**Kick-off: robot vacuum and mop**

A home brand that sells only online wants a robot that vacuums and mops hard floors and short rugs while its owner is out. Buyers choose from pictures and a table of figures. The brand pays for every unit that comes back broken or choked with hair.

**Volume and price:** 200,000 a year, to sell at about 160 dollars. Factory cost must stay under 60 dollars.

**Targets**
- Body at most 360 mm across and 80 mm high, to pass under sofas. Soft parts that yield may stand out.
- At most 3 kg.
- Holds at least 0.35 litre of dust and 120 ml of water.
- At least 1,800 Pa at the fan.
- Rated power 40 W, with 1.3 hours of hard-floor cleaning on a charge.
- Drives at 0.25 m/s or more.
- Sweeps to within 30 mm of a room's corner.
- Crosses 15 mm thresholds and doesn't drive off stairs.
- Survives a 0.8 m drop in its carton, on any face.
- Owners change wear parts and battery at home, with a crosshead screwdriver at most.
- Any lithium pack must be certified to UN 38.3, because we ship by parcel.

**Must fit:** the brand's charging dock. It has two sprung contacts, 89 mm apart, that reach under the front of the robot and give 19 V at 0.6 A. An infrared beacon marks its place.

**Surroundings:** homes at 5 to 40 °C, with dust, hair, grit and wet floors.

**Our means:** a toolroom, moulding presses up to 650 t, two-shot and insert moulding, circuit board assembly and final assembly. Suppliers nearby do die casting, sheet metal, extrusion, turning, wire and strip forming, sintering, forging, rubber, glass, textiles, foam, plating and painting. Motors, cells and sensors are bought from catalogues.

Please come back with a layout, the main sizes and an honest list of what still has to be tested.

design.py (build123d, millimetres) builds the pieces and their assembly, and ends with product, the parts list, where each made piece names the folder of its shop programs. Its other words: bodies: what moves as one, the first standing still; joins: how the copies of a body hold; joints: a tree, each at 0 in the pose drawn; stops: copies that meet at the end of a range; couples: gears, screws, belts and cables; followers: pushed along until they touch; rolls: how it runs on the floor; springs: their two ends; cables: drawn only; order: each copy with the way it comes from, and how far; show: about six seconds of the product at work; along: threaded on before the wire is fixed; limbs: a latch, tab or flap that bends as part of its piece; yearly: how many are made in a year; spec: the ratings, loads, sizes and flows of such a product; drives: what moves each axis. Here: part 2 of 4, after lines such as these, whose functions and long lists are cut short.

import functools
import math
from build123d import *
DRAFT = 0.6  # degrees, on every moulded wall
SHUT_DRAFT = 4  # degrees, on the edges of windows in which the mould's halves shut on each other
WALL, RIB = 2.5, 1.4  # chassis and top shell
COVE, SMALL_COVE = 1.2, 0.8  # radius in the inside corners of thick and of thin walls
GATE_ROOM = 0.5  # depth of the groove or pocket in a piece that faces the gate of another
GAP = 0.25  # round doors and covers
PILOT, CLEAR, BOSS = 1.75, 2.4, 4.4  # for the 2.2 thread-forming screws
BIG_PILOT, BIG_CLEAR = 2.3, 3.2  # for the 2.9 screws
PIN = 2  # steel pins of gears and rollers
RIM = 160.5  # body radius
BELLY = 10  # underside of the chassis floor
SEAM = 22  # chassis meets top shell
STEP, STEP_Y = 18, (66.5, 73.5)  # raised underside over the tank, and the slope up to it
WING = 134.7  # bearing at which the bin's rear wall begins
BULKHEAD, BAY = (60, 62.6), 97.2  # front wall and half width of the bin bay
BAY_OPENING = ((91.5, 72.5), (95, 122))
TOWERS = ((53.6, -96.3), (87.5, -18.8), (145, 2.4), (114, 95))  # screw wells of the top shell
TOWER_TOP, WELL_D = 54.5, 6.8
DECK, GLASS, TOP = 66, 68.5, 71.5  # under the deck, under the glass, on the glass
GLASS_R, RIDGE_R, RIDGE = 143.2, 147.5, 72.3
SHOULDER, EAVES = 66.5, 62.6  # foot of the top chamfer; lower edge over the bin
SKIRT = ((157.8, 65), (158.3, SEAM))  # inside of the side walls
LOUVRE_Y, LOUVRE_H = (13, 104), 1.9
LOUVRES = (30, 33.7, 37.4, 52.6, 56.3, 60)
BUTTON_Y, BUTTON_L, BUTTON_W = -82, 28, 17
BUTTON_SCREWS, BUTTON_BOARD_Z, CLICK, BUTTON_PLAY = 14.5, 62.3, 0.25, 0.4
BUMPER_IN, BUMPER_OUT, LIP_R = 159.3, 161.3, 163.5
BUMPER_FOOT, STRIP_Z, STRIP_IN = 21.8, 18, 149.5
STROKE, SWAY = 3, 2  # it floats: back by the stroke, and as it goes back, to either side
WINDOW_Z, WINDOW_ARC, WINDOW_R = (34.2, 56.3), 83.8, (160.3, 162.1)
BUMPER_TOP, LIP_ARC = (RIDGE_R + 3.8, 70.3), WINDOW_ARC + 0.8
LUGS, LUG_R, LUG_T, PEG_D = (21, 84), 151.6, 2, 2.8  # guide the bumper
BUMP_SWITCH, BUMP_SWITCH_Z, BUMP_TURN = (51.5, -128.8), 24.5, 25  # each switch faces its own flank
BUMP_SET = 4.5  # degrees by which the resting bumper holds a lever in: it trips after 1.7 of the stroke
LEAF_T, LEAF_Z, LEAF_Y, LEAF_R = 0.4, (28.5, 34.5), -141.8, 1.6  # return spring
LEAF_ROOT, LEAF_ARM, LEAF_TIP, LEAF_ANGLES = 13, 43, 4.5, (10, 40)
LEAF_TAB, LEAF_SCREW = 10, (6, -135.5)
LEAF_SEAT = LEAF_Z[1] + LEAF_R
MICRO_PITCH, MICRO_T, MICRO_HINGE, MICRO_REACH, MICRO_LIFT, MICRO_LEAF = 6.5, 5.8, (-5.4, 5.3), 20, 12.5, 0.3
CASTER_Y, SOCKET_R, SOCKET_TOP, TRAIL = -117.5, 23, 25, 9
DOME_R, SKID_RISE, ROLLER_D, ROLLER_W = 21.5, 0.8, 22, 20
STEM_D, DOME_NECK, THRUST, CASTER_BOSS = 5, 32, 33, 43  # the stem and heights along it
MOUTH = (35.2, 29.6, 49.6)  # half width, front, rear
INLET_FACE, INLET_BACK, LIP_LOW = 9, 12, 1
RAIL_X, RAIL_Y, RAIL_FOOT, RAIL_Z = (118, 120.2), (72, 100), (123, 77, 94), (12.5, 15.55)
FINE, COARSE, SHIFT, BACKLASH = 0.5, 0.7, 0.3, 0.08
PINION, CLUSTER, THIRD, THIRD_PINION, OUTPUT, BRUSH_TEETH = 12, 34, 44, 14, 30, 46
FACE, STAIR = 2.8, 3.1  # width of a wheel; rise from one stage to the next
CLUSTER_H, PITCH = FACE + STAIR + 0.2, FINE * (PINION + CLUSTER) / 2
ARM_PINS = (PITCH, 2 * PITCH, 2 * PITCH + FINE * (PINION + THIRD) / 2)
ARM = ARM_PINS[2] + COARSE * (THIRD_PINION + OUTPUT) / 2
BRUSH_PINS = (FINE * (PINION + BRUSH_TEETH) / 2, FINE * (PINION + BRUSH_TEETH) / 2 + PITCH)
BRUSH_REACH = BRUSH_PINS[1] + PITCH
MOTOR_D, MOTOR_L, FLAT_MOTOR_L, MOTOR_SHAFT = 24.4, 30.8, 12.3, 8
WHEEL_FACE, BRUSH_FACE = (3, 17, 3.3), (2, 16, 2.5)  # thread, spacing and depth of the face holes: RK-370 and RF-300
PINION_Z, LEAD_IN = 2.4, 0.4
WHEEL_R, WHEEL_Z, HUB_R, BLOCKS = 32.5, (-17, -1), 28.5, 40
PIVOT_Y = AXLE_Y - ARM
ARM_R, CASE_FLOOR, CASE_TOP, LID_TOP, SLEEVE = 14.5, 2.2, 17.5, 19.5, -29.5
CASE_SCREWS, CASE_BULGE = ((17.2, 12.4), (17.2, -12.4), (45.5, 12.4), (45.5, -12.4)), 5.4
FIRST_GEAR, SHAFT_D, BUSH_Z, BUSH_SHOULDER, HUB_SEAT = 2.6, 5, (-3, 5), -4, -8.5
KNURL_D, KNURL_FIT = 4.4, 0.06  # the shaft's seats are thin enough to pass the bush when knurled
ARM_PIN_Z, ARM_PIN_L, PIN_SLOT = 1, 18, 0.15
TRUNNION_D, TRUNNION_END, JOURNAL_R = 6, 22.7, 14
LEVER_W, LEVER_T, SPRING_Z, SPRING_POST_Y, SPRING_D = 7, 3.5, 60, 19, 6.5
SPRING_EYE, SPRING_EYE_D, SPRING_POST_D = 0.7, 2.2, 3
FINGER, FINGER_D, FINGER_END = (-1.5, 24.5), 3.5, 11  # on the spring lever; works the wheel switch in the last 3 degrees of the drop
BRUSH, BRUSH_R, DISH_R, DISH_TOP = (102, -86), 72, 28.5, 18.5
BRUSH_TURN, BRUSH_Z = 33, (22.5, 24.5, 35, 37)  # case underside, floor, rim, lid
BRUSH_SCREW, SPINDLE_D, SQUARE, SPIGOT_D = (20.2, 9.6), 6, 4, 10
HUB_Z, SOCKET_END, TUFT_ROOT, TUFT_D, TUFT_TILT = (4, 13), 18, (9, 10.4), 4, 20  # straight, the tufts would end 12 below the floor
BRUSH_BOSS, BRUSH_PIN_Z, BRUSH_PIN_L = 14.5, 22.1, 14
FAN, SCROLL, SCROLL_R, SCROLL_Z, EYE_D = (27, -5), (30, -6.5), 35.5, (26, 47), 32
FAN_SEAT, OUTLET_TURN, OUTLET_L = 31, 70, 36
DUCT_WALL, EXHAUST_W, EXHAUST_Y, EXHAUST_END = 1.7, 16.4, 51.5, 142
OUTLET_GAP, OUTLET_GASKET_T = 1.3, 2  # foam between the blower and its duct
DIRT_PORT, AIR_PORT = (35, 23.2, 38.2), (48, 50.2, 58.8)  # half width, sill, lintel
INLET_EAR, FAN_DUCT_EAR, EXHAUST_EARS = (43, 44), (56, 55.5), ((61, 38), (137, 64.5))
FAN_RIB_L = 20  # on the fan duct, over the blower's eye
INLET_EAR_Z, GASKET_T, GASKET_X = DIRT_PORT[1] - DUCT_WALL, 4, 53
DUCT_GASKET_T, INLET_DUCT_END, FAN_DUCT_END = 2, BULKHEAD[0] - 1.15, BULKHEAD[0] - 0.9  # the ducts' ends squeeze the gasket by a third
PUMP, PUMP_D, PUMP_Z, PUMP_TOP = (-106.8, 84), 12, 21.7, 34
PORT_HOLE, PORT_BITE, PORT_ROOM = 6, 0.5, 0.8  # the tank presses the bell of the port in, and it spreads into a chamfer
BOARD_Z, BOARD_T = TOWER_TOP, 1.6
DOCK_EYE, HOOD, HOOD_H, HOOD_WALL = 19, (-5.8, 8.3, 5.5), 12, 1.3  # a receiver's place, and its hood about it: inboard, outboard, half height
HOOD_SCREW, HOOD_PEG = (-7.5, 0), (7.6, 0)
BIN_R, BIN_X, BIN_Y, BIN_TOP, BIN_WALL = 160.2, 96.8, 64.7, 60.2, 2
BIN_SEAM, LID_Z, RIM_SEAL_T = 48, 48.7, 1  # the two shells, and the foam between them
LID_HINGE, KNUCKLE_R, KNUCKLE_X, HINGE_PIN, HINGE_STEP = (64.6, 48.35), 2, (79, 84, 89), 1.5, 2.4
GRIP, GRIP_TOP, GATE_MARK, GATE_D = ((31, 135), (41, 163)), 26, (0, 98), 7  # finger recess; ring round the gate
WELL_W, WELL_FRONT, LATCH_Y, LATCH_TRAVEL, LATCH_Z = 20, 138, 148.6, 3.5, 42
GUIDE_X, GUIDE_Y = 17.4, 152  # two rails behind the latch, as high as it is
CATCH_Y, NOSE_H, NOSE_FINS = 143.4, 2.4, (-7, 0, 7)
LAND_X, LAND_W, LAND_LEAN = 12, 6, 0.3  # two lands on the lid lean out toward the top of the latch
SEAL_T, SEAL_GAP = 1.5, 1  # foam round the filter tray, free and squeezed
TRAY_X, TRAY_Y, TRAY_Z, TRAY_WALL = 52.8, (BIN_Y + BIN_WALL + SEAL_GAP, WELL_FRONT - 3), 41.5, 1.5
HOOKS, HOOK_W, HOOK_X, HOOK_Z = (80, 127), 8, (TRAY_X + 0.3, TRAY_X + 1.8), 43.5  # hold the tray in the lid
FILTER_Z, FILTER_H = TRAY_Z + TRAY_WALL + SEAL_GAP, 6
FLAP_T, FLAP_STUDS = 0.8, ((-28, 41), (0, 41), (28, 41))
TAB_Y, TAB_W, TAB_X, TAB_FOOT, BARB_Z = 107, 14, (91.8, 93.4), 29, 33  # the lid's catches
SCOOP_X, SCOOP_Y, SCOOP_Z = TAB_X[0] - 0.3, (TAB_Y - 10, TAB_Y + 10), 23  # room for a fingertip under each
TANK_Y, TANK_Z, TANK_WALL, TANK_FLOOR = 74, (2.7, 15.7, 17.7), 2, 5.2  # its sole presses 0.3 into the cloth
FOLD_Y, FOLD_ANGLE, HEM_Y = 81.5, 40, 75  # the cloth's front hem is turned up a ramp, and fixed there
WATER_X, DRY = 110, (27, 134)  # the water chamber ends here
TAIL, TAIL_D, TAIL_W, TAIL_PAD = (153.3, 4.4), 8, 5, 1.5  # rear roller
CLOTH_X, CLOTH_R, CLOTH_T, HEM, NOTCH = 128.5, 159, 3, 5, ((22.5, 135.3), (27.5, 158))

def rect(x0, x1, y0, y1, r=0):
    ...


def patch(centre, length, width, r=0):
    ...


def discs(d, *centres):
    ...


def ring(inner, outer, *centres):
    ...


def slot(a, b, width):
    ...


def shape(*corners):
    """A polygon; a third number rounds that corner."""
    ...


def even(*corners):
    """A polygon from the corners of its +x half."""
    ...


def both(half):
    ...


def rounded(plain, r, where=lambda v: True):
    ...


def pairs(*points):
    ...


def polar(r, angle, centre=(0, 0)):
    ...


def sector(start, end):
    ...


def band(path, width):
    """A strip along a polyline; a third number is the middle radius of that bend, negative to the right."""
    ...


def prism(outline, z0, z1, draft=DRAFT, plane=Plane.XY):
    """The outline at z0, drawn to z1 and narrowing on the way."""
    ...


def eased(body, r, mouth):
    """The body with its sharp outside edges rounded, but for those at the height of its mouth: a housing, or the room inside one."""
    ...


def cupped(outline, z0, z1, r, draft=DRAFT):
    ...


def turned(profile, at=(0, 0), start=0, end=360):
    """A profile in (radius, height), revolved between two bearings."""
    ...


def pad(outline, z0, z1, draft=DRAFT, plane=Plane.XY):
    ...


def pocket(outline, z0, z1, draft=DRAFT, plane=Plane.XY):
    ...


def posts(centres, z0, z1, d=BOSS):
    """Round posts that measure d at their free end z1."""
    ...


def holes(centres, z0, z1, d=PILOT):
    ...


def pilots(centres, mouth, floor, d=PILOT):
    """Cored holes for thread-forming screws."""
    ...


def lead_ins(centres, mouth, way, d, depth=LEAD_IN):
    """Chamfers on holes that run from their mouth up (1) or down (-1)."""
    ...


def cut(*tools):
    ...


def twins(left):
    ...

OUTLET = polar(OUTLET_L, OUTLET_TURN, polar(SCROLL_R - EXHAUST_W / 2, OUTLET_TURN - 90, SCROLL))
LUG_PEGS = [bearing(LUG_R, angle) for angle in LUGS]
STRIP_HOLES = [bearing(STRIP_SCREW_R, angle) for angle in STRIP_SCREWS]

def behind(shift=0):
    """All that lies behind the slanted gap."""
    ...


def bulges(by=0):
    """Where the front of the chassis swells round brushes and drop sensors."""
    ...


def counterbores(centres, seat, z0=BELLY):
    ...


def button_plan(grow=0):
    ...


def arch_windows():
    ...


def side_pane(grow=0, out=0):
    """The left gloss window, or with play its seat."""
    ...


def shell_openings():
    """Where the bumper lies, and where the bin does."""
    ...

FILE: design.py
def make_top_shell():
    seat = GLASS_R + 0.5
    with BuildPart() as shell:
        with BuildSketch(Plane.XZ):
            Polygon((0, DECK), (RIDGE_R - 2, DECK), (RIDGE_R - 1.8, TOP - 2.2), (RIDGE_R, TOP - 2.4), *SKIRT, (RIM, SEAM), (RIM - 0.5, SHOULDER),
                    (RIDGE_R, TOP), (0, TOP), align=None)
        revolve(axis=Axis.Z)
        cut(*shell_openings())
        add(turned(shape((RIDGE_R - 2.2, DECK), (RIDGE_R - 2.1, EAVES), (RIDGE_R + 0.1, EAVES), (RIDGE_R, RIDGE, 1), (seat + 0.6, RIDGE),
                         (seat + 0.2, RIDGE - 0.4), (seat + 0.1, TOP - 1), (RIDGE_R - 2.2, TOP - 1)), start=-88, end=88))
        for z in LOUVRES:
            cut(*twins(prism(rect(*LOUVRE_Y, z - LOUVRE_H / 2, z + LOUVRE_H / 2, 0.6), 112, 170, -0.1, Plane.YZ)))
        cut(*twins(side_pane(0.15, 1)))
        # bosses, ribs and the catch for the bin's latch
        add(posts(pairs(*TOWERS), TOP - 2, TOWER_TOP, 6))
        pocket(discs(2 * seat), GLASS, TOP, -2)
        pad(both(rect(40 - RIB / 2, 40 + RIB / 2, -135, BULKHEAD[0] + 1) + rect(0, 86, -30, -30 + RIB) + rect(0, 86, 20, 20 + RIB)), DECK, DECK - 2, 0)
        with BuildSketch(mode=Mode.PRIVATE) as ribs:
            with Locations(*[(x, 105) for x in (-80, -40, 40, 80)]):
                Rectangle(1.4, 88)
            with Locations((0, BULKHEAD[0] + 1.2), (0, 100)):
                Rectangle(2 * BAY, 1.4)
            Circle(RIDGE_R - 3, mode=Mode.INTERSECT)
            add(rect(-10, 10, CATCH_Y, CATCH_Y + 1.7))
        pad(ribs.sketch, DECK, EAVES)
        add(posts(pairs((BUTTON_SCREWS, BUTTON_Y)), DECK, BUTTON_BOARD_Z))
        cut(pilots(pairs(*TOWERS), TOWER_TOP, DECK + 0.3, BIG_PILOT), holes(pairs((BUTTON_SCREWS, BUTTON_Y)), BUTTON_BOARD_Z, GLASS),
            prism(button_plan(GAP) + arch_windows(), DECK, GLASS, 0))
    return shell.part


def make_side_window():
    with BuildPart() as window:
        add(side_pane())
        pocket(rect(0, 2 * RIM, 0, LOUVRE_Y[0] + GATE_ROOM - 0.1), 0, TOP, 0)  # room for its gate
    return window.part


def make_top_glass():
    with BuildPart() as glass:
        with BuildSketch(Plane.XY.offset(GLASS)):
            Circle(GLASS_R)
            add(button_plan(1), mode=Mode.SUBTRACT)
        extrude(amount=TOP - GLASS)
        chamfer(glass.edges().group_by(Axis.Z)[-1], 0.6)
    return glass.part


BUTTON_FLANGE = (DECK - BUTTON_PLAY - 1.2, DECK - BUTTON_PLAY)


def make_button():
    with BuildPart() as button:
        pad(button_plan(), BUTTON_FLANGE[1], TOP + 0.3)
        fillet(button.edges().group_by(Axis.Z)[-1], 0.8)
        pad(button_plan(1.5), *BUTTON_FLANGE, 0)  # clear of the deck, so that the switch is never held down
        cut(cupped(button_plan(-1.6), BUTTON_FLANGE[0], TOP - 1.4, SMALL_COVE))
        pocket(button_plan(-1.6) - button_plan(-2.6), TOP, TOP + 0.3, 0)
        add(posts([(0, BUTTON_Y)], TOP - 1.4, BUTTON_BOARD_Z + 4.3, 2.6))  # presses the switch
    return button.part


# ---- bumper ----

def ahead():
    return rect(-200, 200, -200, 30) - behind(-STROKE - 0.4)


def leaf_path():
    root = (LEAF_ROOT, LEAF_Y)
    knee = polar(LEAF_ARM, -LEAF_ANGLES[0], root)
    return root, knee, polar(LEAF_TIP, LEAF_ANGLES[1] - LEAF_ANGLES[0], knee)


def bump_face():
    """Where the tip of the left bump switch's lever lies on the bumper's finger; x runs along the finger's face."""
    along, height = polar(MICRO_REACH, MICRO_LIFT - BUMP_SET, MICRO_HINGE)
    return Location(BUMP_SWITCH, BUMP_TURN) * Pos(-along, -height - MICRO_LEAF / 2)


def strip_pilots():
    return pilots(pairs(*STRIP_HOLES), BUMPER_FOOT, 27.5)


def gate_pocket():
    """Behind the brow: room for the gate of the window."""
    return prism(patch((0, WINDOW_Z[1] - 0.5), 6, 3), BUMPER_IN - 0.5, WINDOW_R[1] - 0.5, SHUT_DRAFT, Plane.XZ)


def make_bumper():
    (z0, z1), shelf = WINDOW_Z, SEAM + LUG_T + 0.2
    with BuildPart() as bumper:
        add(turned(shape((BUMPER_IN, BUMPER_FOOT), (BUMPER_OUT, BUMPER_FOOT), (BUMPER_OUT, SHOULDER - 0.2, 2), BUMPER_TOP, (BUMPER_TOP[0], BUMPER_TOP[1] - 2.1),
                         (BUMPER_IN, 65, COVE)), start=-95, end=95))
        add(prism(ahead(), BELLY, TOP, 0), mode=Mode.INTERSECT)
        arc = dict(start=-LIP_ARC, end=LIP_ARC)
        add(turned(shape((BUMPER_OUT - 0.5, 24), (LIP_R, 26), (LIP_R, 30), (BUMPER_OUT - 0.5, 32)), **arc))  # lower lip
        add(turned(shape((BUMPER_OUT - 0.5, z1), (WINDOW_R[1] + 0.3, z1 + 0.4), (WINDOW_R[1] + 0.3, z1 + 2.2), (BUMPER_OUT - 0.5, z1 + 3.8)), **arc))  # brow over the window
        jamb = shape((BUMPER_OUT - 0.5, z0 + 1), (WINDOW_R[1] + 0.3, z0 + 3), (WINDOW_R[1] + 0.3, z1 + 1), (BUMPER_OUT - 0.5, z1 + 1))
        add(twins(turned(jamb, start=WINDOW_ARC, end=LIP_ARC)))  # which turns down at both ends
        cut(turned(shape((WINDOW_R[0], z0 - 0.15), (LIP_R, z0 - 0.5), (LIP_R, z1 + 0.5), (WINDOW_R[0], z1 + 0.15)), start=-WINDOW_ARC - 0.1, end=WINDOW_ARC + 0.1))
        cut(turned(shape((BUMPER_IN - 1, z0 + 1.7), (BUMPER_OUT, z0 + 1.4), (BUMPER_OUT, z1 - 1.4), (BUMPER_IN - 1, z1 - 1.7)), start=-WINDOW_ARC + 3, end=WINDOW_ARC - 3))
        # screw bosses, shelves that ride on the chassis lugs, and fingers for the switches
        inside = holes([(0, 0)], BUMPER_FOOT, z0, 2 * WINDOW_R[0])
        to_wall = lambda section, y: prism(both(section), -y, 40 - y, -DRAFT, Plane.XZ) & inside
        for x, y in STRIP_HOLES:
            add(to_wall(rect(x - 2.4, x + 2.4, BELLY, 29), y + 2.4)
                & prism(both(discs(BOSS + 0.2, (x, y)) + shape((x - 2.3, y), (x - 3, y - 40), (x + 3, y - 40), (x + 2.3, y))), BELLY, z0, 0))
        for x, y in LUG_PEGS:
            add(to_wall(rect(x + 2.6, x + 8, shelf, shelf + 1.8), y + 3))
        x, y, _ = bump_face().position
        add(to_wall(rect(x - 3.2, x + 1.6, shelf + 1, LEAF_Z[0] - 0.5), y + 2) - prism(both(bump_face() * rect(-8, 8, 0, 8)), BELLY, z0, 0))
        cut(strip_pilots(), gate_pocket())
    return bumper.part


def make_bumper_window():
    (z0, z1), (r0, r1) = WINDOW_Z, WINDOW_R
    with BuildPart() as window:
        add(turned(shape((r0, z0), (r1, z0 + 0.12), (r1, z1 - 0.12), (r0, z1)), start=-WINDOW_ARC, end=WINDOW_ARC))
    return window.part


def make_bumper_strip_left():
    with BuildPart() as strip:
        add(turned(shape((STRIP_IN, STRIP_Z), (BUMPER_OUT - 1, STRIP_Z), (BUMPER_OUT, STRIP_Z + 1.2), (BUMPER_OUT, BUMPER_FOOT), (STRIP_IN + 0.2, BUMPER_FOOT)), start=0.05, end=90))
        add(prism(ahead(), BELLY, TOP, 0), mode=Mode.INTERSECT)
        pocket(Pos(0, SWAY - STROKE) * bulges(SWAY), STRIP_Z, BUMPER_FOOT, -DRAFT)  # bears on the chassis at the end of the stroke, whichever way it goes
        add(holes(LUG_PEGS, BUMPER_FOOT, SEAM + LUG_T, PEG_D))
        cut(*counterbores(STRIP_HOLES, STRIP_Z + 1.9, STRIP_Z))
    return strip.part


def make_bumper_strip_right():
    with BuildPart() as strip:
        add(make_bumper_strip_left().mirror(Plane.YZ))
    return strip.part


def make_bumper_spring():
    root, knee, tip = leaf_path()
    r, top = LEAF_R + LEAF_T / 2, LEAF_SEAT + LEAF_T / 2
    half = [tip, (*knee, -r), (*root, r)]
    with BuildPart() as leaf:
        pad(band([*half, *[(-p[0], *p[1:]) for p in reversed(half)]], LEAF_T), *LEAF_Z, 0)
        pad(band([(LEAF_Y, LEAF_Z[0]), (LEAF_Y, top, -r), (LEAF_SCREW[1] + 3.5, top)], LEAF_T), -LEAF_TAB, LEAF_TAB, 0, Plane.YZ)
        cut(holes(pairs(LEAF_SCREW), LEAF_SEAT, top + 1, CLEAR))
    return leaf.part

def make_dock_hood():  # its receiver sees the dock from 5 degrees inboard to 40 outboard
    (x0, x1, half), w = HOOD, HOOD_WALL
    with BuildPart() as hood:
        pad(rect(x0, x1, -half, half, 1.5), 0, HOOD_H)
        add([prism(discs(BOSS + 0.2, HOOD_SCREW), 0, 7), holes([HOOD_PEG], 0, -BOARD_T, 1.2)])
        pocket(rect(x0 + w, x1 - w, w - half, half - w, 0.5), 0, HOOD_H - w)
        cut(prism(rect(-0.8, x1 - w - 0.3, -2.5, 2.5, 0.5), HOOD_H - w, HOOD_H, 0), pilots([HOOD_SCREW], 0, 5.7))
    return hood.part


# ---- gears ----

def teeth(module, count, shift):
    """An involute outline; pinions (shift > 0) have a tooth on x, wheels a gap."""
    pressure, r = math.radians(20), module * count / 2
    base, tip, root = r * math.cos(pressure), r + module * (0.95 + shift), r - module * (1.25 - shift)
    involute = lambda a: math.tan(a) - a
    half = lambda at: math.degrees((math.pi / 2 + 2 * shift * math.tan(pressure)) / count - BACKLASH / (4 * r)
                                   + involute(pressure) - involute(math.acos(min(base / at, 1))))
    start = max(base, root)
    flank = (start, (start + tip) / 2, tip)
    edges = []
    for middle in ((k + 0.5 * (shift < 0)) * 360 / count for k in range(count)):
        for side in (-1, 1):
            edges.append(Edge.make_three_point_arc(*[polar(at, middle + side * half(at)) for at in flank]))
            if root < base:
                edges.append(Edge.make_line(polar(root, middle + side * half(root)), polar(base, middle + side * half(base))))
        edges.append(Edge.make_line(polar(tip, middle - half(tip)), polar(tip, middle + half(tip))))
        edges.append(Edge.make_line(polar(root, middle + half(root)), polar(root, middle + 360 / count - half(root))))
    with BuildSketch() as outline:
        add(Face(Wire.combine(edges)[0]))
    return outline.sketch


def make_motor_pinion():
    bore = MOTOR_SHAFT - PINION_Z
    with BuildPart() as pinion:
        extrude(teeth(FINE, PINION, SHIFT), bore + 1.2)
        cut(holes([(0, 0)], 0, bore, PIN - 0.05), lead_ins([(0, 0)], 0, 1, PIN - 0.05, 0.3))  # pressed on until the shaft bottoms
    return pinion.part


def make_cluster_gear():
    with BuildPart() as gear:
        extrude(teeth(FINE, CLUSTER, -SHIFT), FACE)
        extrude(teeth(FINE, PINION, SHIFT), CLUSTER_H)
        cut(holes([(0, 0)], 0, 10, PIN + 0.1), lead_ins([(0, 0)], 0, 1, PIN + 0.1, 0.3), lead_ins([(0, 0)], CLUSTER_H, -1, PIN + 0.1, 0.3))
    return gear.part


THIRD_Z = FIRST_GEAR + 2 * STAIR
OUTPUT_Z = (THIRD_Z + STAIR + 0.4, CASE_TOP - 0.3)


def make_third_gear():
    with BuildPart() as gear:
        extrude(teeth(FINE, THIRD, -SHIFT), STAIR)
        extrude(teeth(COARSE, THIRD_PINION, SHIFT), OUTPUT_Z[1] - THIRD_Z)
        cut(holes([(0, 0)], 0, 10, PIN + 0.1), lead_ins([(0, 0)], 0, 1, PIN + 0.1, 0.3))
    return gear.part


def make_output_gear():
    width = OUTPUT_Z[1] - OUTPUT_Z[0]
    with BuildPart() as gear:
        extrude(teeth(COARSE, OUTPUT, -SHIFT), width)
        pocket(ring(4.8, 7.4), width, width - 2.5, 3)
        cut(holes([(0, 0)], 0, width, KNURL_D - KNURL_FIT), lead_ins([(0, 0)], 0, 1, KNURL_D - KNURL_FIT))
    return gear.part


# ---- wheel module ----

def arm_plan(inset=0):
    stadium = slot((0, 0), (ARM, 0), 2 * (ARM_R - inset))
    return stadium - discs(CASE_BULGE + 2 * inset - 3.6, *CASE_SCREWS) if inset else stadium + discs(CASE_BULGE, *CASE_SCREWS)


def face_holes(face, x=0):
    return [(x, side * face[1] / 2) for side in (1, -1)]


def make_gear_case():
    axle, pins = (ARM, 0), [(x, 0) for x in ARM_PINS]
    with BuildPart() as case:
        pad(arm_plan(), CASE_TOP, 0)
        pocket(arm_plan(1.8), CASE_TOP, CASE_FLOOR)
        fillet(case.edges().group_by(Axis.Z)[1], SMALL_COVE)
        pad(ring(MOTOR_D / 2 + 0.1, ARM_R - 0.45), 0, SLEEVE)  # carries the motor and is the inner journal
        add([prism(discs(13, axle), 0, BUSH_SHOULDER), prism(discs(13, axle), CASE_FLOOR, BUSH_Z[1])])
        add([posts([pin], CASE_FLOOR, FIRST_GEAR + k * STAIR - 0.1, 4.2) for k, pin in enumerate(pins)])
        cut(holes([axle], BUSH_SHOULDER, BUSH_Z[0], 6.5))  # the bush is trapped between this shoulder and the shaft's collar
        cut(holes([axle], *BUSH_Z, 8.95), holes(pins, ARM_PIN_Z, CASE_TOP, PIN - 0.02), pilots(CASE_SCREWS, CASE_TOP, CASE_TOP - 10))
        cut(holes([(0, 0)], 0, CASE_FLOOR, 6.2), holes(face_holes(WHEEL_FACE), 0, CASE_FLOOR, WHEEL_FACE[0] + 0.2))
        cut(lead_ins([axle], BUSH_Z[1], -1, 8.95), *[lead_ins([pin], FIRST_GEAR + k * STAIR - 0.1, -1, PIN - 0.02, 0.3) for k, pin in enumerate(pins)])
    return case.part


def make_gear_lid_left():
    axle, pins, eye = (ARM, 0), [(x, 0) for x in ARM_PINS], SPRING_Z - WHEEL_R
    lever = rect(-LEVER_W / 2, LEVER_W / 2, 0, eye + 3.5, 2)
    mouths = [*[FIRST_GEAR + CLUSTER_H + k * STAIR + 0.1 for k in (0, 1)], CASE_TOP]
    # the first pin, whose seat in the case is short, locates the lid; the other two lie in slots along their row
    seats = lambda d: discs(d, pins[0]) + [slot((x - PIN_SLOT, 0), (x + PIN_SLOT, 0), d) for x in ARM_PINS[1:]]
    with BuildPart() as lid:
        pad(arm_plan() + lever, CASE_TOP, LID_TOP, 0)
        pad(lever & rect(-LEVER_W, LEVER_W, ARM_R + 0.2, RIM), CASE_TOP, LID_TOP - LEVER_T, 0)  # spring lever
        add(posts([FINGER], CASE_TOP, FINGER_END, FINGER_D))
        pad(arm_plan(1.95) - slot((0, 0), axle, 2 * (ARM_R - 3)), CASE_TOP, CASE_TOP - 1, 0)  # lap joint
        add([posts([pin], CASE_TOP, z, 4.2 + 2 * PIN_SLOT) for pin, z in zip(pins, mouths[:2])])
        add([holes([(0, 0)], LID_TOP, TRUNNION_END, TRUNNION_D), prism(discs(9, axle), LID_TOP, LID_TOP + 1.8, 10), prism(discs(4.6, *pins), LID_TOP, LID_TOP + 0.6, 30)])
        cut(prism(seats(PIN + 0.05), 0, ARM_PIN_Z + ARM_PIN_L + 0.1, 0), holes([axle], CASE_TOP, LID_TOP + 0.7, 4.1), holes([(0, 0)], CASE_TOP, TRUNNION_END - 1.5, 2.6))
        cut(holes(CASE_SCREWS, CASE_TOP, LID_TOP, CLEAR), holes([(SPRING_EYE, eye)], 0, LID_TOP, SPRING_EYE_D))
        cut(lead_ins([axle], CASE_TOP, 1, 4.1, 0.5), *[prism(seat, z, z + 0.6, 45) for seat, z in zip(seats(PIN + 1.05).faces().sort_by(Axis.X), mouths)])
    return lid.part


def make_gear_lid_right():
    with BuildPart() as lid:
        add(make_gear_lid_left().mirror(Plane.XZ))
    return lid.part


SHAFT_PROFILE = ((0, WHEEL_Z[0] + 2), (1.8, WHEEL_Z[0] + 2), (KNURL_D / 2, WHEEL_Z[0] + 2.6), (KNURL_D / 2, HUB_SEAT), (2.48, HUB_SEAT + 0.5),
                 (2.48, BUSH_Z[1] + 0.1), (3.2, BUSH_Z[1] + 0.1), (3.2, OUTPUT_Z[0]),  # the collar runs on the bush, and is the gear's stop
                 (KNURL_D / 2, OUTPUT_Z[0]), (KNURL_D / 2, OUTPUT_Z[1] - 0.5), (2, OUTPUT_Z[1] + 0.1), (2, LID_TOP + 0.3), (1.7, LID_TOP + 0.6), (0, LID_TOP + 0.6))


def make_wheel_shaft():  # knurled under hub and gear
    with BuildPart() as shaft:
        with BuildSketch(Plane.XZ):
            Polygon(*SHAFT_PROFILE, align=None)
        revolve(axis=Axis.Z)
    return shaft.part


def hub_plan():
    with BuildSketch() as outline:
        Circle(HUB_R)
        with PolarLocations(HUB_R, 10):
            Circle(0.9)  # keys for the tyre
    return outline.sketch


def make_wheel_hub():
    z0, z1 = WHEEL_Z
    with BuildPart() as hub:
        pad(hub_plan(), z1, z0)
        cut(cupped(discs(2 * (HUB_R - 2.2)), z1, z0 + 2.4, COVE))
        with BuildSketch(mode=Mode.PRIVATE) as spokes:
            with PolarLocations(HUB_R / 2, 5):
                Rectangle(HUB_R - 2, 1.6)
        pad(spokes.sketch, z0 + 2, BUSH_SHOULDER - 1)
        add(posts([(0, 0)], z0 + 2, BUSH_SHOULDER - 0.3, 9))
        cut(holes([(0, 0)], z0 + 2, z1, KNURL_D - KNURL_FIT), prism(discs(SHAFT_D + 0.6), BUSH_SHOULDER, HUB_SEAT, 3), lead_ins([(0, 0)], HUB_SEAT, -1, KNURL_D - KNURL_FIT),
            prism(ring(4, 5) + ring(HUB_R - 3.5, HUB_R - 2.5), z0, z0 + 0.4, 0))
    return hub.part


def make_tyre():
    (z0, z1), middle = WHEEL_Z, sum(WHEEL_Z) / 2
    with BuildPart() as tyre:
        for row, (start, end) in enumerate(((middle - 0.7, z0), (middle + 0.7, z1))):
            with BuildSketch(mode=Mode.PRIVATE) as tread:
                Circle(WHEEL_R)
                with PolarLocations(WHEEL_R, BLOCKS, 180 / BLOCKS * row):
                    Trapezoid(2.3, 3.2, 80, rotation=90, mode=Mode.SUBTRACT)
            pad(tread.sketch, start, end)
        add(holes([(0, 0)], middle - 0.7, middle + 0.7, 2 * WHEEL_R - 1.4))
        pocket(hub_plan(), z1, z0)
    return tyre.part


def coil(outer, wire, length):
    with BuildPart() as spring:
        with BuildSketch():
            Circle(outer / 2)
            Circle(outer / 2 - wire, mode=Mode.SUBTRACT)
        extrude(amount=length)
    return spring.part


SPRING_ENDS = (PIVOT_Y + SPRING_EYE + SPRING_EYE_D / 2, SPRING_POST_Y + SPRING_POST_D / 2)  # inside the hooks: in the lever's eye, and behind the post
SPRING_WIRE, SPRING_COILS, SPRING_FREE, SPRING_TENSION = 0.8, 43, 45, 4  # 13 N as drawn, with its initial tension: 7 N at the tyre
LATCH_SPRING_D, LATCH_SPRING_WIRE, LATCH_SPRING_FREE = 8.5, 0.6, 21


def make_wheel_spring():
    return coil(SPRING_D, SPRING_WIRE, SPRING_ENDS[1] - SPRING_ENDS[0])


# ---- side brush ----

BRUSH_HOLES = [(BRUSH_SCREW[0], side * BRUSH_SCREW[1]) for side in (1, -1)]


def brush_plan(inset=0):
    plan = discs(2 * (14.2 - inset)) + slot((0, 0), (BRUSH_REACH, 0), 2 * (11.3 - inset)) + discs(2 * (13 - inset), (BRUSH_REACH, 0))
    return plan - discs(BOSS + 2 * inset - 3.2, *BRUSH_HOLES) if inset else plan + discs(5.2, *BRUSH_HOLES)


BRUSH_GEAR_Z = BRUSH_Z[1] + 0.3


def make_brush_case():
    base, floor, rim, _ = BRUSH_Z
    with BuildPart() as case:
        pad(brush_plan(), rim, base)
        cut(cupped(rounded(brush_plan(1.6), COVE, lambda v: abs(v.Y) > 1), rim, floor, SMALL_COVE))
        pad(discs(SPIGOT_D), base, BRUSH_BOSS)
        pad(discs(4.2, *[(x, 0) for x in BRUSH_PINS]), base, BRUSH_PIN_Z - 0.9, 10)
        add([posts([(0, 0)], floor, BRUSH_GEAR_Z - 0.05, 9), *[posts([(x, 0)], floor, BRUSH_GEAR_Z + k * STAIR - 0.05, 4.2) for k, x in enumerate(BRUSH_PINS)]])
        cut(pilots([(0, 0)], BRUSH_GEAR_Z, BRUSH_BOSS, SPINDLE_D + 0.3), holes([(x, 0) for x in BRUSH_PINS], BRUSH_PIN_Z, rim, PIN - 0.02),
            pilots(BRUSH_HOLES, rim, base, CLEAR + 0.2))
        cut(lead_ins([(0, 0)], BRUSH_GEAR_Z - 0.05, -1, SPINDLE_D + 0.3),
            *[lead_ins([(x, 0)], BRUSH_GEAR_Z + k * STAIR - 0.05, -1, PIN - 0.02, 0.3) for k, x in enumerate(BRUSH_PINS)])
    return case.part


def make_brush_lid():
    _, _, rim, top = BRUSH_Z
    mouths = [BRUSH_GEAR_Z + CLUSTER_H + k * STAIR + 0.2 for k in (0, 1)]
    with BuildPart() as lid:
        pad(brush_plan(), rim, top, 0)
        pad((brush_plan(1.75) - brush_plan(2.8)) & rect(-20, 6, -20, 20) + rect(BRUSH_REACH + 5, 60, -20, 20), rim, rim - 1, 0)
        add([posts([(0, 0)], rim, rim - 3, 9), *[posts([(x, 0)], rim, z, 4.2) for x, z in zip(BRUSH_PINS, mouths)]])
        cut(holes([(0, 0)], rim - 3, top - 1, SPINDLE_D + 0.2), holes([(x, 0) for x in BRUSH_PINS], 0, BRUSH_PIN_Z + BRUSH_PIN_L + 0.05, PIN - 0.02),
            holes(BRUSH_HOLES, rim, top, CLEAR))  # tight on the pins, which keep the drive shut until it is screwed in
        cut(lead_ins([(0, 0)], rim - 3, 1, SPINDLE_D + 0.2), *[lead_ins([(x, 0)], z, 1, PIN - 0.02) for x, z in zip(BRUSH_PINS, mouths)])
        cut(holes([(BRUSH_REACH, 0)], rim, top, 6.2), holes(face_holes(BRUSH_FACE, BRUSH_REACH), rim, top, BRUSH_FACE[0] + 0.2))
    return lid.part


SQUARE_Z, BEAD_Z = HUB_Z[0] + 2.6, HUB_Z[0] + 4


def make_brush_spindle():
    top = BRUSH_Z[3] - 1.2
    with BuildPart() as spindle:
        pad(teeth(FINE, BRUSH_TEETH, -SHIFT), BRUSH_GEAR_Z, BRUSH_GEAR_Z + 3, 0)
        add([prism(discs(SPINDLE_D + 0.1), BRUSH_GEAR_Z, HUB_Z[1]), prism(discs(SPINDLE_D + 0.1), BRUSH_GEAR_Z + 3, top)])
        pad(patch((0, 0), SQUARE, SQUARE, 0.6), HUB_Z[1], SQUARE_Z)
        pad(even((SQUARE / 2 - 0.1, BEAD_Z - 1.2), (SQUARE / 2 + 0.3, BEAD_Z), (SQUARE / 2 - 0.1, BEAD_Z + 0.6)), -1.2, 1.2, 0, Plane.XZ)  # the hub clicks over this bead
        pocket(discs(2.7), top, HUB_Z[1] + 1.5)
    return spindle.part


TUFT_PLACES = [Rot(0, 0, 120 * k) for k in range(3)]
TUFT_AXIS = Location((TUFT_ROOT[0], 0, TUFT_ROOT[1]), (0, TUFT_TILT, 0))
HUB_PARTING = TUFT_ROOT[1] - (SOCKET_END - TUFT_ROOT[0]) * math.tan(math.radians(TUFT_TILT))


def make_brush_hub():
    (z0, z1), middle = HUB_Z, HUB_PARTING
    with BuildPart() as hub:
        add(turned(shape((0, z0), (6, z0 + 0.3), (10.9, z0 + 2.2), (11, middle), (10.8, z1), (0, z1))))
        plan = shape((6, -5), (SOCKET_END, -3.6), (SOCKET_END, 3.6), (6, 5))
        socket = prism(plan, middle, z0 + 0.1, 10) + prism(plan, middle, z1 - 0.1, 10) - TUFT_AXIS * prism(patch((0, 0), 40, 20), TUFT_D / 2 + 1.2, 10, 0)
        add([place * socket for place in TUFT_PLACES])
        pocket(ring(4.6, 7.6), z1, z0 + 3, 2)
        pocket(patch((0, 0), SQUARE + 0.06, SQUARE + 0.06, 0.6), z1, SQUARE_Z - GATE_ROOM - 0.1)  # clears the gate of the spindle
        pocket(even((SQUARE / 2 - 0.1, BEAD_Z - 1.4), (SQUARE / 2 + 0.35, BEAD_Z), (SQUARE / 2 - 0.1, BEAD_Z + 0.7)), -1.3, 1.3, 0, Plane.XZ)
        cut(*[place * TUFT_AXIS * prism(discs(TUFT_D), 0, SOCKET_END, 0, Plane.YZ) for place in TUFT_PLACES])
    return hub.part


def make_bristle_tuft():
    """As the floor bends it: the outer half lies flat."""
    root, slope = SOCKET_END - TUFT_ROOT[0] + 2, math.tan(math.radians(TUFT_TILT))
    start = polar(root - 1, -TUFT_TILT, TUFT_ROOT)
    with BuildPart() as tuft:
        add(TUFT_AXIS * prism(discs(TUFT_D), 0, root, 0, Plane.YZ))
        for count, rise, lies in ((5, -1, 0.4), (6, 0, 0.4), (5, 1, 1.3)):
            z = start[1] + rise
            row = prism(band([(start[0] - 0.5, z + 0.5 * slope), (start[0] + (z - lies) / slope, lies, 60), (BRUSH_R + 2, lies)], 0.8), -10, 10, 0, Plane.XZ)
            for k in (i - (count - 1) / 2 for i in range(count)):
                add(row & prism(band([(start[0] - 0.3, 0.42 * k), (BRUSH_R + 1 - abs(k) / 2, 1.5 * k)], 0.8), -1, HUB_Z[1], 0))
    return tuft.part


def make_felt_washer():  # keeps hair out of the bearing
    with BuildPart() as washer:
        extrude(ring(SPINDLE_D / 2 + 0.1, 7), 1.5)
    return washer.part


# ---- caster and rear roller ----

def dome(inset=0, keel=0):
    """A bowl, cut back by a cone about the roller, on which the nose rides up a step."""
    top, foot = SOCKET_TOP - 1, 1 - keel + inset * math.hypot(1, SKID_RISE)
    bowl = turned(shape((0, 4.5 + inset), (DOME_R - 0.2 - inset, 4.5 + inset, 9 - inset), (DOME_R - inset, top + inset), (0, top + inset)))
    return bowl & turned(shape((0, foot), (TRAIL, foot), (40, foot + SKID_RISE * (40 - TRAIL)), (40, 40), (0, 40)), (0, TRAIL), 180, 540)


def roller_well(grow=0):
    """Round the ball, and open to the rear."""
    r, axle = ROLLER_D / 2 + 0.8 + grow, ROLLER_D / 2
    section = (discs(2 * r, (0, axle)) & rect(0, 20, axle, 30)) + shape((0, 0), (r + 0.2, 0), (r, axle), (0, axle))
    well = turned(section, (0, TRAIL), 180, 540) + prism(rect(-7.5 - grow, 7.5 + grow, TRAIL, 30), 0, axle + 6.5 + grow)
    return well & prism(patch((0, TRAIL), ROLLER_W + 1.2 + 2 * grow, 50), 0, SOCKET_TOP - 1)


AXLE_L = 28


def make_caster_fork():
    axle = ROLLER_D / 2
    with BuildPart() as fork:
        add([dome(), dome(keel=1) & prism(rect(-8.5, 8.5, -30, 0), SOCKET_TOP, 0)])
        hollow = dome(2)
        cut(hollow.fillet(COVE, [edge for edge in hollow.edges() if edge.geom_type == GeomType.BSPLINE]))
        add([roller_well(1.8) & dome(0.5), prism(patch((0, TRAIL), AXLE_L + 3, 5), 0, axle + 3) & dome(0.5), posts([(0, 0)], 6, DOME_NECK, 9)])
        cut(roller_well(), holes([(0, 0)], SOCKET_TOP - 1.6, DOME_NECK, STEM_D - 0.1), prism(discs(STEM_D + 0.6), DOME_NECK, DOME_NECK - 1.4, 15))
        # the axle clicks in past the narrow part of its slots
        pocket(discs(PIN + 0.05, (TRAIL, axle)) + shape((TRAIL - 0.8, axle), (TRAIL - 0.8, axle - 1), (TRAIL - 1.4, 3), (TRAIL + 1.4, 3),
                                                        (TRAIL + 0.8, axle - 1), (TRAIL + 0.8, axle)), -AXLE_L / 2 - 0.2, AXLE_L / 2 + 0.2, 0, Plane.YZ)
        cut(prism(rect(-0.7, 0.7, -19, -7), 0, SOCKET_TOP - 2) - dome(keel=0.4))
    return fork.part


def make_roller_half():  # two make the hollow ball
    r, w, bore = ROLLER_D / 2, ROLLER_W / 2, PIN / 2 + 0.06
    with BuildPart() as half:
        with BuildSketch(Plane.XZ):
            add(discs(ROLLER_D) & shape((bore, 0), (r + 1, 0), (r + 1, w), (bore + 0.1, w)))
            add(discs(ROLLER_D - 4) & shape((2.8, 0), (r, 0), (r, w - 2), (3, w - 2)), mode=Mode.SUBTRACT)
        revolve(axis=Axis.Z)
    return half.part


STEM_PROFILE = ((0, SOCKET_TOP - 1.5), (2.1, SOCKET_TOP - 1.5), (STEM_D / 2, SOCKET_TOP - 1), (STEM_D / 2, DOME_NECK), (4, DOME_NECK), (4, THRUST),
                (STEM_D / 2, THRUST), (STEM_D / 2, CASTER_BOSS + 2.2), (2.2, CASTER_BOSS + 2.5), (0, CASTER_BOSS + 2.5))
CLIP_GROOVE, CLIP_Z = 4, (CASTER_BOSS + 0.25, CASTER_BOSS + 1)


def make_caster_stem():
    with BuildPart() as stem:
        with BuildSketch(Plane.XZ):
            Polygon(*STEM_PROFILE, align=None)
            add(rect(CLIP_GROOVE / 2, STEM_D, *CLIP_Z), mode=Mode.SUBTRACT)  # groove for a DIN 6799 clip
        revolve(axis=Axis.Z)
    return stem.part


def make_rear_roller():
    with BuildPart() as roller:
        with BuildSketch(Plane.XZ):
            add(shape((PIN / 2 + 0.08, -TAIL_W / 2), (TAIL_D / 2 - 0.1, -TAIL_W / 2, 1), (TAIL_D / 2, 0), (TAIL_D / 2 - 0.1, TAIL_W / 2, 1), (PIN / 2 + 0.08, TAIL_W / 2)))
        revolve(axis=Axis.Z)
    return roller.part


# ---- air path ----

def inlet_port():
    return prism(rect(-MOUTH[0], MOUTH[0], DIRT_PORT[1], DIRT_PORT[2] + 0.15, SMALL_COVE), -INLET_DUCT_END, 0.5 - MOUTH[2], DRAFT, Plane.XZ)


def make_inlet_duct():
    (half, front, rear), (_, sill, lintel), foot, w = MOUTH, DIRT_PORT, INLET_BACK + WALL, DUCT_WALL
    end = INLET_DUCT_END
    with BuildPart() as duct:
        pad(shape((front - w, foot), (front - w + 0.3, lintel + w, 22.5), (end, lintel + w), (end, sill - w), (rear + w - 0.1, sill - w, SMALL_COVE),
                  (rear + w - 0.2, foot)), -half - 3, half + 3, 0, Plane.YZ)
        add(prism(rect(-half - w - 0.2, half + w + 0.2, 0, 70), INLET_EAR_Z, lintel + 3) + prism(rect(-half - w - 0.2, half + w + 0.2, 0, 70), INLET_EAR_Z, foot), mode=Mode.INTERSECT)
        bend = prism(shape((front, foot), (front + 0.3, lintel, 19.5), (rear, lintel), (rear + 0.2, foot)), -half - 1, half + 1, 0, Plane.YZ)
        bend &= prism(rect(-half, half, 0, 70), foot, lintel + 1)
        cut(bend.fillet(SMALL_COVE, [edge for edge in bend.edges() if abs(edge.center().X) > 1 and foot + 1 < edge.center().Z and edge.center().Y < rear]), inlet_port())
        pad(both(slot((half + 3, INLET_EAR[1]), INLET_EAR, 6) & rect(half + 1, 60, 0, 60)), INLET_EAR_Z, INLET_EAR_Z + 1.8, 0)
        cut(holes(pairs(INLET_EAR), INLET_EAR_Z, lintel, CLEAR))
    return duct.part


def fan_duct_outline(grow):
    """A funnel from the bin's port to the blower's eye."""
    half, end, r = AIR_PORT[0] + grow, FAN_DUCT_END, EYE_D / 2 + 3 + grow
    corners, touches = [(half - 0.1, end - 4), (-half + 0.1, end - 4)], []
    for side, (x, y) in zip((1, -1), corners):
        touches.append(polar(r, math.degrees(math.atan2(y - FAN[1], x - FAN[0]) - side * math.acos(r / math.dist((x, y), FAN))), FAN))
    with BuildSketch() as outline:
        with BuildLine():
            Polyline(touches[0], corners[0], (half, end), (-half, end), corners[1], touches[1])
            ThreePointArc(touches[1], (FAN[0], FAN[1] - r), touches[0])
        make_face()
    return outline.sketch


def fan_duct_bore():
    bore = prism(fan_duct_outline(0), *AIR_PORT[1:], 0) & prism(rect(-70, 70, *AIR_PORT[1:]), -FAN_DUCT_END, -FAN[1] + EYE_D, DRAFT, Plane.XZ)
    return bore.fillet(SMALL_COVE, [edge for edge in bore.edges() - bore.edges().filter_by(Axis.Z) if edge.center().Y < FAN_DUCT_END - 0.5])


def make_fan_duct():
    (half, sill, lintel), w, end = AIR_PORT, DUCT_WALL, FAN_DUCT_END
    with BuildPart() as duct:
        pad(fan_duct_outline(w + 0.1), sill - w, lintel + w)
        chamfer(duct.edges().group_by(Axis.Z)[-1].filter_by(lambda e: e.center().Y < end - 0.5), 1)
        cut(fan_duct_bore())
        pad(patch(FAN, FAN_RIB_L, RIB), lintel + w, DECK)  # the top shell bears on this rib, and so holds the duct down on the blower's gasket
        pad(both(slot((half + 3, FAN_DUCT_EAR[1]), FAN_DUCT_EAR, 6) & rect(half + 0.5, 70, 0, 70)), sill - w, sill, 0)
        cut(holes([FAN], sill - w, sill + 1.5, EYE_D), holes(pairs(FAN_DUCT_EAR), sill - w, lintel, CLEAR))
    return duct.part


def exhaust_plan(width, past=0):
    run = (EXHAUST_Y - OUTLET[1]) / math.sin(math.radians(OUTLET_TURN))
    return band([polar(OUTLET_GAP - past, OUTLET_TURN, OUTLET), (*polar(run, OUTLET_TURN, OUTLET), -14), (EXHAUST_END + past, EXHAUST_Y)], width)


def make_exhaust_duct():
    z0, z1 = SCROLL_Z[0], SCROLL_Z[1] - 1.5
    with BuildPart() as duct:
        pad(exhaust_plan(EXHAUST_W - 0.2), z0, z1)
        pad(slot(EXHAUST_EARS[0], polar(8, OUTLET_TURN - 90, EXHAUST_EARS[0]), 6) + slot(EXHAUST_EARS[1], polar(5, -90, EXHAUST_EARS[1]), 6), z0, z0 + 1.5, 0)
        cut(cupped(exhaust_plan(EXHAUST_W - 3.2, 2), z1, z0 + 1.5, SMALL_COVE))
        cut(holes(EXHAUST_EARS, z0, z1, CLEAR))
    return duct.part


def make_exhaust_lid():
    z = SCROLL_Z[1] - 1.5
    with BuildPart() as lid:
        pad(exhaust_plan(EXHAUST_W - 0.5, -0.2), z, z + 1.5, 0)
        pad(exhaust_plan(EXHAUST_W - 3.4, -1) - exhaust_plan(EXHAUST_W - 5.4), z, z - 1, 0)
    return lid.part


def make_fan_gasket():
    with BuildPart() as gasket:
        extrude(ring(EYE_D / 2, EYE_D / 2 + 4), 2.3)
    return gasket.part


def make_outlet_gasket():
    height = SCROLL_Z[1] - SCROLL_Z[0]
    with BuildPart() as gasket:
        extrude(patch((0, 0), EXHAUST_W + 2, height + 2, 1) - patch((0, 0), EXHAUST_W - 3.2, height - 3, 0.5), OUTLET_GASKET_T)
    return gasket.part


def gasket_plan(hem):
    """Round both ports of the bulkhead, with a hem under the lower one."""
    return rect(-GASKET_X, GASKET_X, DIRT_PORT[1] - hem, AIR_PORT[2] + 3.2, 3) - [rect(-w, w, z0, z1, 2) for w, z0, z1 in (DIRT_PORT, AIR_PORT)]


def make_port_gasket():
    with BuildPart() as gasket:
        extrude(gasket_plan(4), GASKET_T)
    return gasket.part


def make_duct_gasket():
    with BuildPart() as gasket:
        extrude(gasket_plan(3), DUCT_GASKET_T)
    return gasket.part


PACK_PAD = (60, 24, 1.5)


def make_battery_pad():
    with BuildPart() as foam:
        extrude(patch((0, 0), *PACK_PAD[:2], 3), PACK_PAD[2])
    return foam.part


def make_pump_port():
    """A thin bell that lies lightly on the tank, round its valve."""
    lip, waist = TANK_Z[2] - PORT_BITE, PUMP_Z - 3
    with BuildPart() as port:
        add(turned(shape((2.3, lip), (2.85, lip), (1.95, waist), (1.95, waist + 0.5), (3.15, waist + 0.7), (3.15, STEP + WALL), (5.5, STEP + WALL), (5.5, PUMP_Z),
                         (1.35, PUMP_Z), (1.35, waist))))
    return port.part


# ---- dust bin ----

def bin_plan(inset=0):
    """Its front corners step back, for the hinges."""
    x, y = KNUCKLE_X[0] - 6 - inset / 4, BIN_Y + inset
    return discs(2 * (BIN_R - inset)) & even((x - 4, y), (x, y + HINGE_STEP), (BIN_X - inset, y + HINGE_STEP, 5 - inset), (BIN_X - inset, 200))


def bin_rim():
    return bin_plan() + (ring(BIN_R - 2.3, BIN_R) & sector(WING + 0.2, 359.8 - WING))


def sole(inset):
    """The part of the bin's floor that drops between the ledges of the chassis."""
    (x0, y0), (x1, y1) = BAY_OPENING
    return even((x0 - inset, BIN_Y - 5), (x0 - inset, y0), (x1 - inset, y1), (x1 - inset, 170))


def latch_well(grow=0):
    return rect(-WELL_W - grow, WELL_W + grow, WELL_FRONT - grow, 175, 2 + grow)


def finger_recess(grow=0):
    (x0, y0), (x1, y1) = GRIP
    return even((x0 + grow, y0 - grow, 3 + grow), (x1 + grow, y1))


def bin_room():
    return prism(bin_plan(BIN_WALL), BIN_SEAM, STEP + BIN_WALL)


def scoops(grow=0):
    """A hollow in each side of bin and lid, for the lid's tabs."""
    (y0, y1), x = SCOOP_Y, SCOOP_X - grow
    return both(shape((x, y0 - 0.8 * grow, 1 + grow), (BIN_X + 2, y0 - 2 - 1.4 * grow), (BIN_X + 2, y1 + 2 + 1.4 * grow), (x, y1 + 0.8 * grow, 1 + grow)))


def scoop_ways():
    """The bin's hollows narrow toward their ends above its floor."""
    (y0, y1), (x0, x1) = SCOOP_Y, (SCOOP_X - 4, BIN_X + 4)
    flare = lambda x: 2 * (x - SCOOP_X) / (BIN_X + 2 - SCOOP_X)
    sides = prism(shape((x0, y0 - flare(x0)), (x1, y0 - flare(x1)), (x1, y1 + flare(x1)), (x0, y1 + flare(x0))), BIN_SEAM, SCOOP_Z, SHUT_DRAFT)
    return twins(eased(sides & prism(rect(SCOOP_X, RIM, 0, RIM), BIN_SEAM, SCOOP_Z), BIN_WALL / 2, BIN_SEAM))


def stud_holes():
    return prism(discs(2.4, *FLAP_STUDS), -BIN_Y, -BIN_Y - 2.6, 0, Plane.XZ) + prism(discs(4, *FLAP_STUDS), -BIN_Y, -BIN_Y - 0.9, 0, Plane.XZ)


def lid_windows():
    """In the left tab, for the bin's barb, and in the left hooks, for the tray's."""
    hooks = [prism(patch((y, HOOK_Z + 1.5), HOOK_W - 3.4, 3, 0.3), HOOK_X[0], HOOK_X[1] + 1, 0, Plane.YZ) for y in HOOKS]
    return [prism(patch((TAB_Y, BARB_Z + 1.6), 8, 3.2, 0.3), TAB_X[0], BIN_X, 0, Plane.YZ), *hooks]


def guides(inset=0):
    return both(rect(GUIDE_X, WELL_W - inset, GUIDE_Y, 175))


def knuckles(x0, x1, way):
    """A hinge knuckle on each side, on the bin (-1) or on the lid (1)."""
    (y, z), wall = LID_HINGE, BIN_Y + HINGE_STEP + 0.5
    rim = z + way * (LID_Z - BIN_SEAM) / 2
    side = discs(2 * KNUCKLE_R, LID_HINGE) + shape((y, rim), (wall, rim), (wall, z + way * 6.5), (y - 1.3, z + way * 1.3))
    plan = both(rect(x0, x1, y - 5, y + 5))
    return prism(side, -BIN_X, BIN_X, 0, Plane.YZ) & (prism(plan, z, z + 8) + prism(plan, z, z - 8))


def hinge_holes(d):
    return twins(prism(discs(d, LID_HINGE), KNUCKLE_X[0] - 1, KNUCKLE_X[2] + 1, 0, Plane.YZ))


def bin_port(half, sill, lintel):
    return prism(rect(-half, half, sill, lintel - 0.6, 2), -BIN_Y + 1, -BIN_Y - 2.6, 0, Plane.XZ)


def latch_way():
    return cupped(latch_well() - guides(-1), BIN_SEAM, GRIP_TOP + BIN_WALL, SMALL_COVE)


def make_bin():
    ledge, w, latch = STEP + WALL + 0.1, BIN_WALL, (0, LATCH_Y)
    with BuildPart() as body:
        pad(bin_rim(), BIN_SEAM, STEP)
        pocket(discs(2 * (BIN_R - 1.6)) - sole(0.4), STEP, ledge, 0)
        room = bin_room() - prism(rect(-200, 200, 0, 200) - sole(0.4 + w), STEP, ledge + w, 0)
        room -= [prism(finger_recess(w), STEP, GRIP_TOP + w), prism(latch_well(w + 0.3), STEP, BIN_SEAM + 1), prism(scoops(w), BIN_SEAM, STEP, -DRAFT)]
        cut(eased(room, w / 2, BIN_SEAM))
        cut(cupped(finger_recess() & discs(2 * BIN_R - 4.6), STEP, GRIP_TOP, SMALL_COVE), prism(rect(-GUIDE_X, GUIDE_X, LATCH_Y, 175), STEP, GRIP_TOP))
        cut(latch_way(), *scoop_ways())
        pocket(patch((0, WELL_FRONT + 1 - GATE_ROOM), 8, 2, 0.5), BIN_SEAM, LATCH_Z - LATCH_TRAVEL)  # clears the gate of the latch
        pad(guides(0.3) & discs(2 * BIN_R), BIN_SEAM, BIN_TOP + w)
        pad(ring(5, 6.5, latch), GRIP_TOP, GRIP_TOP - 5)
        pad(both(rect(15.8, 17.2, 127, GRIP[0][1] - 1)), STEP + 1, GRIP_TOP)  # gussets
        add(knuckles(*KNUCKLE_X[1:], -1))
        cut(holes([latch], GRIP_TOP, GRIP_TOP + w, 6.5), prism(ring(2.2, GATE_D / 2, GATE_MARK), STEP, STEP + 0.4, 30), bin_port(*DIRT_PORT), *hinge_holes(HINGE_PIN))
        cut(stud_holes())  # for the flap
        # a barb in each hollow: the tab goes on at 30 degrees and holds at 60
        x = TAB_X[0] + 0.8
        add(twins(prism(shape((x - 1.4, BARB_Z - 0.4), (x, BARB_Z + 0.4), (x, BARB_Z + 0.8), (x - 1.4, BARB_Z + 3.2)), -TAB_Y - 3.5, -TAB_Y + 3.5, 0, Plane.XZ)))
    return body.part


def land_ways():
    """The lid's two lands in the latch well, and the room behind them, narrow toward its top."""
    return prism(both(rect(LAND_X - LAND_W / 2, LAND_X + LAND_W / 2, WELL_FRONT - 1.5, LATCH_Y)), LID_Z, BIN_TOP + BIN_WALL, SHUT_DRAFT)

def make_bin_lid():
    w, tab = BIN_WALL, (TAB_Y - TAB_W / 2, TAB_Y + TAB_W / 2)
    with BuildPart() as lid:
        pad(bin_rim() - latch_well() - scoops(), LID_Z, BIN_TOP + w)
        cut(cupped(bin_plan(w) - latch_well(w) - scoops(w), LID_Z, BIN_TOP, w / 2))
        pocket(both(rect(AIR_PORT[0] - 1, TRAY_X - 1.5, BIN_Y + w, TRAY_Y[0] + 1)), LID_Z, BIN_TOP)  # square corners for the tray's seal
        add(knuckles(KNUCKLE_X[0], KNUCKLE_X[1] - 0.2, 1))
        cut(bin_port(*AIR_PORT), *hinge_holes(HINGE_PIN + 0.12))
        # the latch bears on two lands just under its nose, so that the port gasket cannot tilt it and push the bin back
        land = shape((WELL_FRONT, LID_Z), (WELL_FRONT + LAND_LEAN, BIN_TOP + w), (WELL_FRONT - w / 2, BIN_TOP + w))
        add(prism(land, -WELL_W, WELL_W, 0, Plane.YZ) & land_ways())
        # two tabs with a window for the barb and a lip for a finger
        pad(both(rect(SCOOP_X - 1, TAB_X[1], *tab)), LID_Z, LID_Z + w)
        pad(both(rect(*TAB_X, *tab)), LID_Z, TAB_FOOT)
        pad(both(rect(TAB_X[0] + 0.5, BIN_X - 0.4, tab[0] + 0.5, tab[1] - 0.5)), TAB_FOOT + 1.6, TAB_FOOT)
        # hooks that hold the filter tray, and ribs that press the filter on its seal
        for y in HOOKS:
            pad(both(rect(HOOK_X[0], HOOK_X[1] + 0.2, y - HOOK_W / 2, y + HOOK_W / 2)), BIN_TOP, HOOK_Z - 3)
        pad(both(rect(24, 24 + 1.7, TRAY_Y[0] + 2, TRAY_Y[1] - 2.5)), BIN_TOP, FILTER_Z + FILTER_H)
        fillet([edge for edge in lid.edges(Select.LAST).group_by(Axis.Z)[-1] if edge.length > 2], SMALL_COVE)
        cut(*[window for left in lid_windows() for window in twins(left)])
    return lid.part


def make_rim_seal():  # between bin and lid
    inside = lambda by: bin_plan(by) - latch_well(by) - scoops(by)
    with BuildPart() as seal:
        extrude(inside(0.2) - inside(2.7), RIM_SEAL_T)
    return seal.part


def tray_plan(inset=0):
    return rect(-TRAY_X + inset, TRAY_X - inset, TRAY_Y[0] + inset, TRAY_Y[1] - inset, max(2 - inset, 1))


def air_notch():
    return rect(-AIR_PORT[0], AIR_PORT[0], BIN_Y, TRAY_Y[0] + 3)


def make_filter_tray():
    with BuildPart() as tray:
        pad(tray_plan(), BIN_TOP - SEAL_GAP, TRAY_Z)
        cut(cupped(tray_plan(TRAY_WALL), BIN_TOP, TRAY_Z + TRAY_WALL, SMALL_COVE - 0.1))
        pocket(air_notch(), BIN_TOP, AIR_PORT[1], SHUT_DRAFT)
        with BuildSketch(Plane.XY.offset(TRAY_Z)):
            with Locations((0, sum(TRAY_Y) / 2 + 1.5)):
                with GridLocations(16, 28, 6, 2):
                    RectangleRounded(14, 26, 2)
        extrude(amount=TRAY_WALL, mode=Mode.SUBTRACT)
        barb = shape((TRAY_X - 0.5, HOOK_Z), (HOOK_X[0] + 0.8, HOOK_Z), (HOOK_X[0] + 0.8, HOOK_Z + 0.5), (TRAY_X - 0.5, HOOK_Z + 3.2))
        for y in HOOKS:
            add(twins(prism(barb, -y - 2, -y + 2, 0, Plane.XZ)))
    return tray.part


def make_tray_seal():  # between the tray's notch and the bin's air port
    with BuildPart() as seal:
        extrude(rect(2 - TRAY_X, TRAY_X - 2, BIN_SEAM + RIM_SEAL_T + 0.1, BIN_TOP) - rect(-AIR_PORT[0], AIR_PORT[0], AIR_PORT[1] + 0.7, TOP, 1), SEAL_T)
    return seal.part


def make_lid_seal():  # between the tray's rim and the lid
    with BuildPart() as seal:
        extrude(tray_plan() - tray_plan(2.5) - air_notch(), SEAL_T)
    return seal.part


def make_filter_seal():  # under the filter's frame
    with BuildPart() as seal:
        extrude(tray_plan(TRAY_WALL + 0.3) - tray_plan(TRAY_WALL + 2.5), SEAL_T)
    return seal.part


def make_bin_flap():  # buttoned into the bin's front wall; it falls shut when the fan stops
    half, t = DIRT_PORT[0] + 3, FLAP_T + BIN_WALL
    with BuildPart() as flap:
        pad(rect(-half, half, DIRT_PORT[1] - 2, FLAP_STUDS[0][1] + 3, 1), 0, FLAP_T, 0)
        stud = shape((0, FLAP_T), (1.25, FLAP_T), (1.25, t - 0.8), (1.7, t - 0.8), (1.2, t - 0.1), (0, t - 0.1))
        add([turned(stud, at) for at in FLAP_STUDS])
    return flap.part


def latch_plan(inset=0):
    """Its shoulders run in front of the bin's two guides."""
    wide, narrow, shoulder = WELL_W - 0.5 - inset, GUIDE_X - 0.4 - inset, GUIDE_Y - 0.3 - inset
    return even((wide, WELL_FRONT + 0.3 + inset, 3 - inset), (wide, shoulder), (narrow, shoulder), (narrow, 175)) & discs(2 * (BIN_R - 0.3 - inset))


def make_bin_latch():
    latch, top, front = (0, LATCH_Y), BIN_TOP + BIN_WALL, WELL_FRONT + 0.5
    with BuildPart() as slide:
        pad(latch_plan(), LATCH_Z + 2, GRIP_TOP + BIN_WALL + LATCH_TRAVEL)
        chamfer(slide.edges().group_by(Axis.Z)[0].sort_by(Axis.Y)[:-1], 0.5)  # clears the radius round the floor of its well
        pad(latch_plan(), LATCH_Z + 2, top)
        cut(cupped(latch_plan(1.6), GRIP_TOP, LATCH_Z, SMALL_COVE))
        cut(cupped(latch_plan(1.9) + rect(2.3 - GUIDE_X, GUIDE_X - 2.3, GUIDE_Y - 5, 175), top, LATCH_Z + 2, SMALL_COVE))
        nose = shape((front, top - 1), (front, top), (CATCH_Y - 0.6, top + NOSE_H), (CATCH_Y + 1, top + NOSE_H), (CATCH_Y + 1, LATCH_Z + 1), (front + 1, LATCH_Z + 1))
        for x in NOSE_FINS:  # the nose, with a lead-in of 30 degrees
            add(prism(nose, x - 2, x + 2, 0, Plane.YZ) & prism(rect(x - 1, x + 1, WELL_FRONT, CATCH_Y - 0.1), top + NOSE_H, LATCH_Z, -DRAFT))
        add(posts([latch], LATCH_Z, GRIP_TOP, 6))
        cut(pilots([latch], GRIP_TOP, LATCH_Z - 2, BIG_PILOT))
    return slide.part


def make_latch_spring():
    return coil(LATCH_SPRING_D, LATCH_SPRING_WIRE, LATCH_Z - GRIP_TOP - BIN_WALL)


# ---- water tank and cloth ----

def tank_plan(inset=0):
    return rounded(discs(2 * (RIM - inset)) & rect(-200, 200, TANK_Y + inset, 200), 8 - inset)


def dry_room(grow=0):
    return rect(-DRY[0] - grow, DRY[0] + grow, DRY[1] - grow, 200, 3 + grow)


def water_plan(inset=0):
    return (tank_plan(TANK_WALL + inset) & rect(-WATER_X + inset, WATER_X - inset, 0, 200)) - dry_room(inset)


def rail_ways():
    return prism(both(rect(RAIL_X[0] - 4.5, RAIL_FOOT[0] + 3, TANK_Y - 1, TANK_Y + 4)), TANK_Z[1], RAIL_Z[0] - 0.6, SHUT_DRAFT)


def tail_pad(inset=0):
    (x0, y0), (x1, y1) = NOTCH
    return even((x0 - 1.2 - inset, y0 + 2.7 + inset, 5 - inset), (x1 - 0.6 - inset, y1 + 4)) & discs(2 * (RIM - 0.6 - inset))


FOLD = Location((0, FOLD_Y, CLOTH_T), (-FOLD_ANGLE, 0, 0))  # the top of the turned-up hem
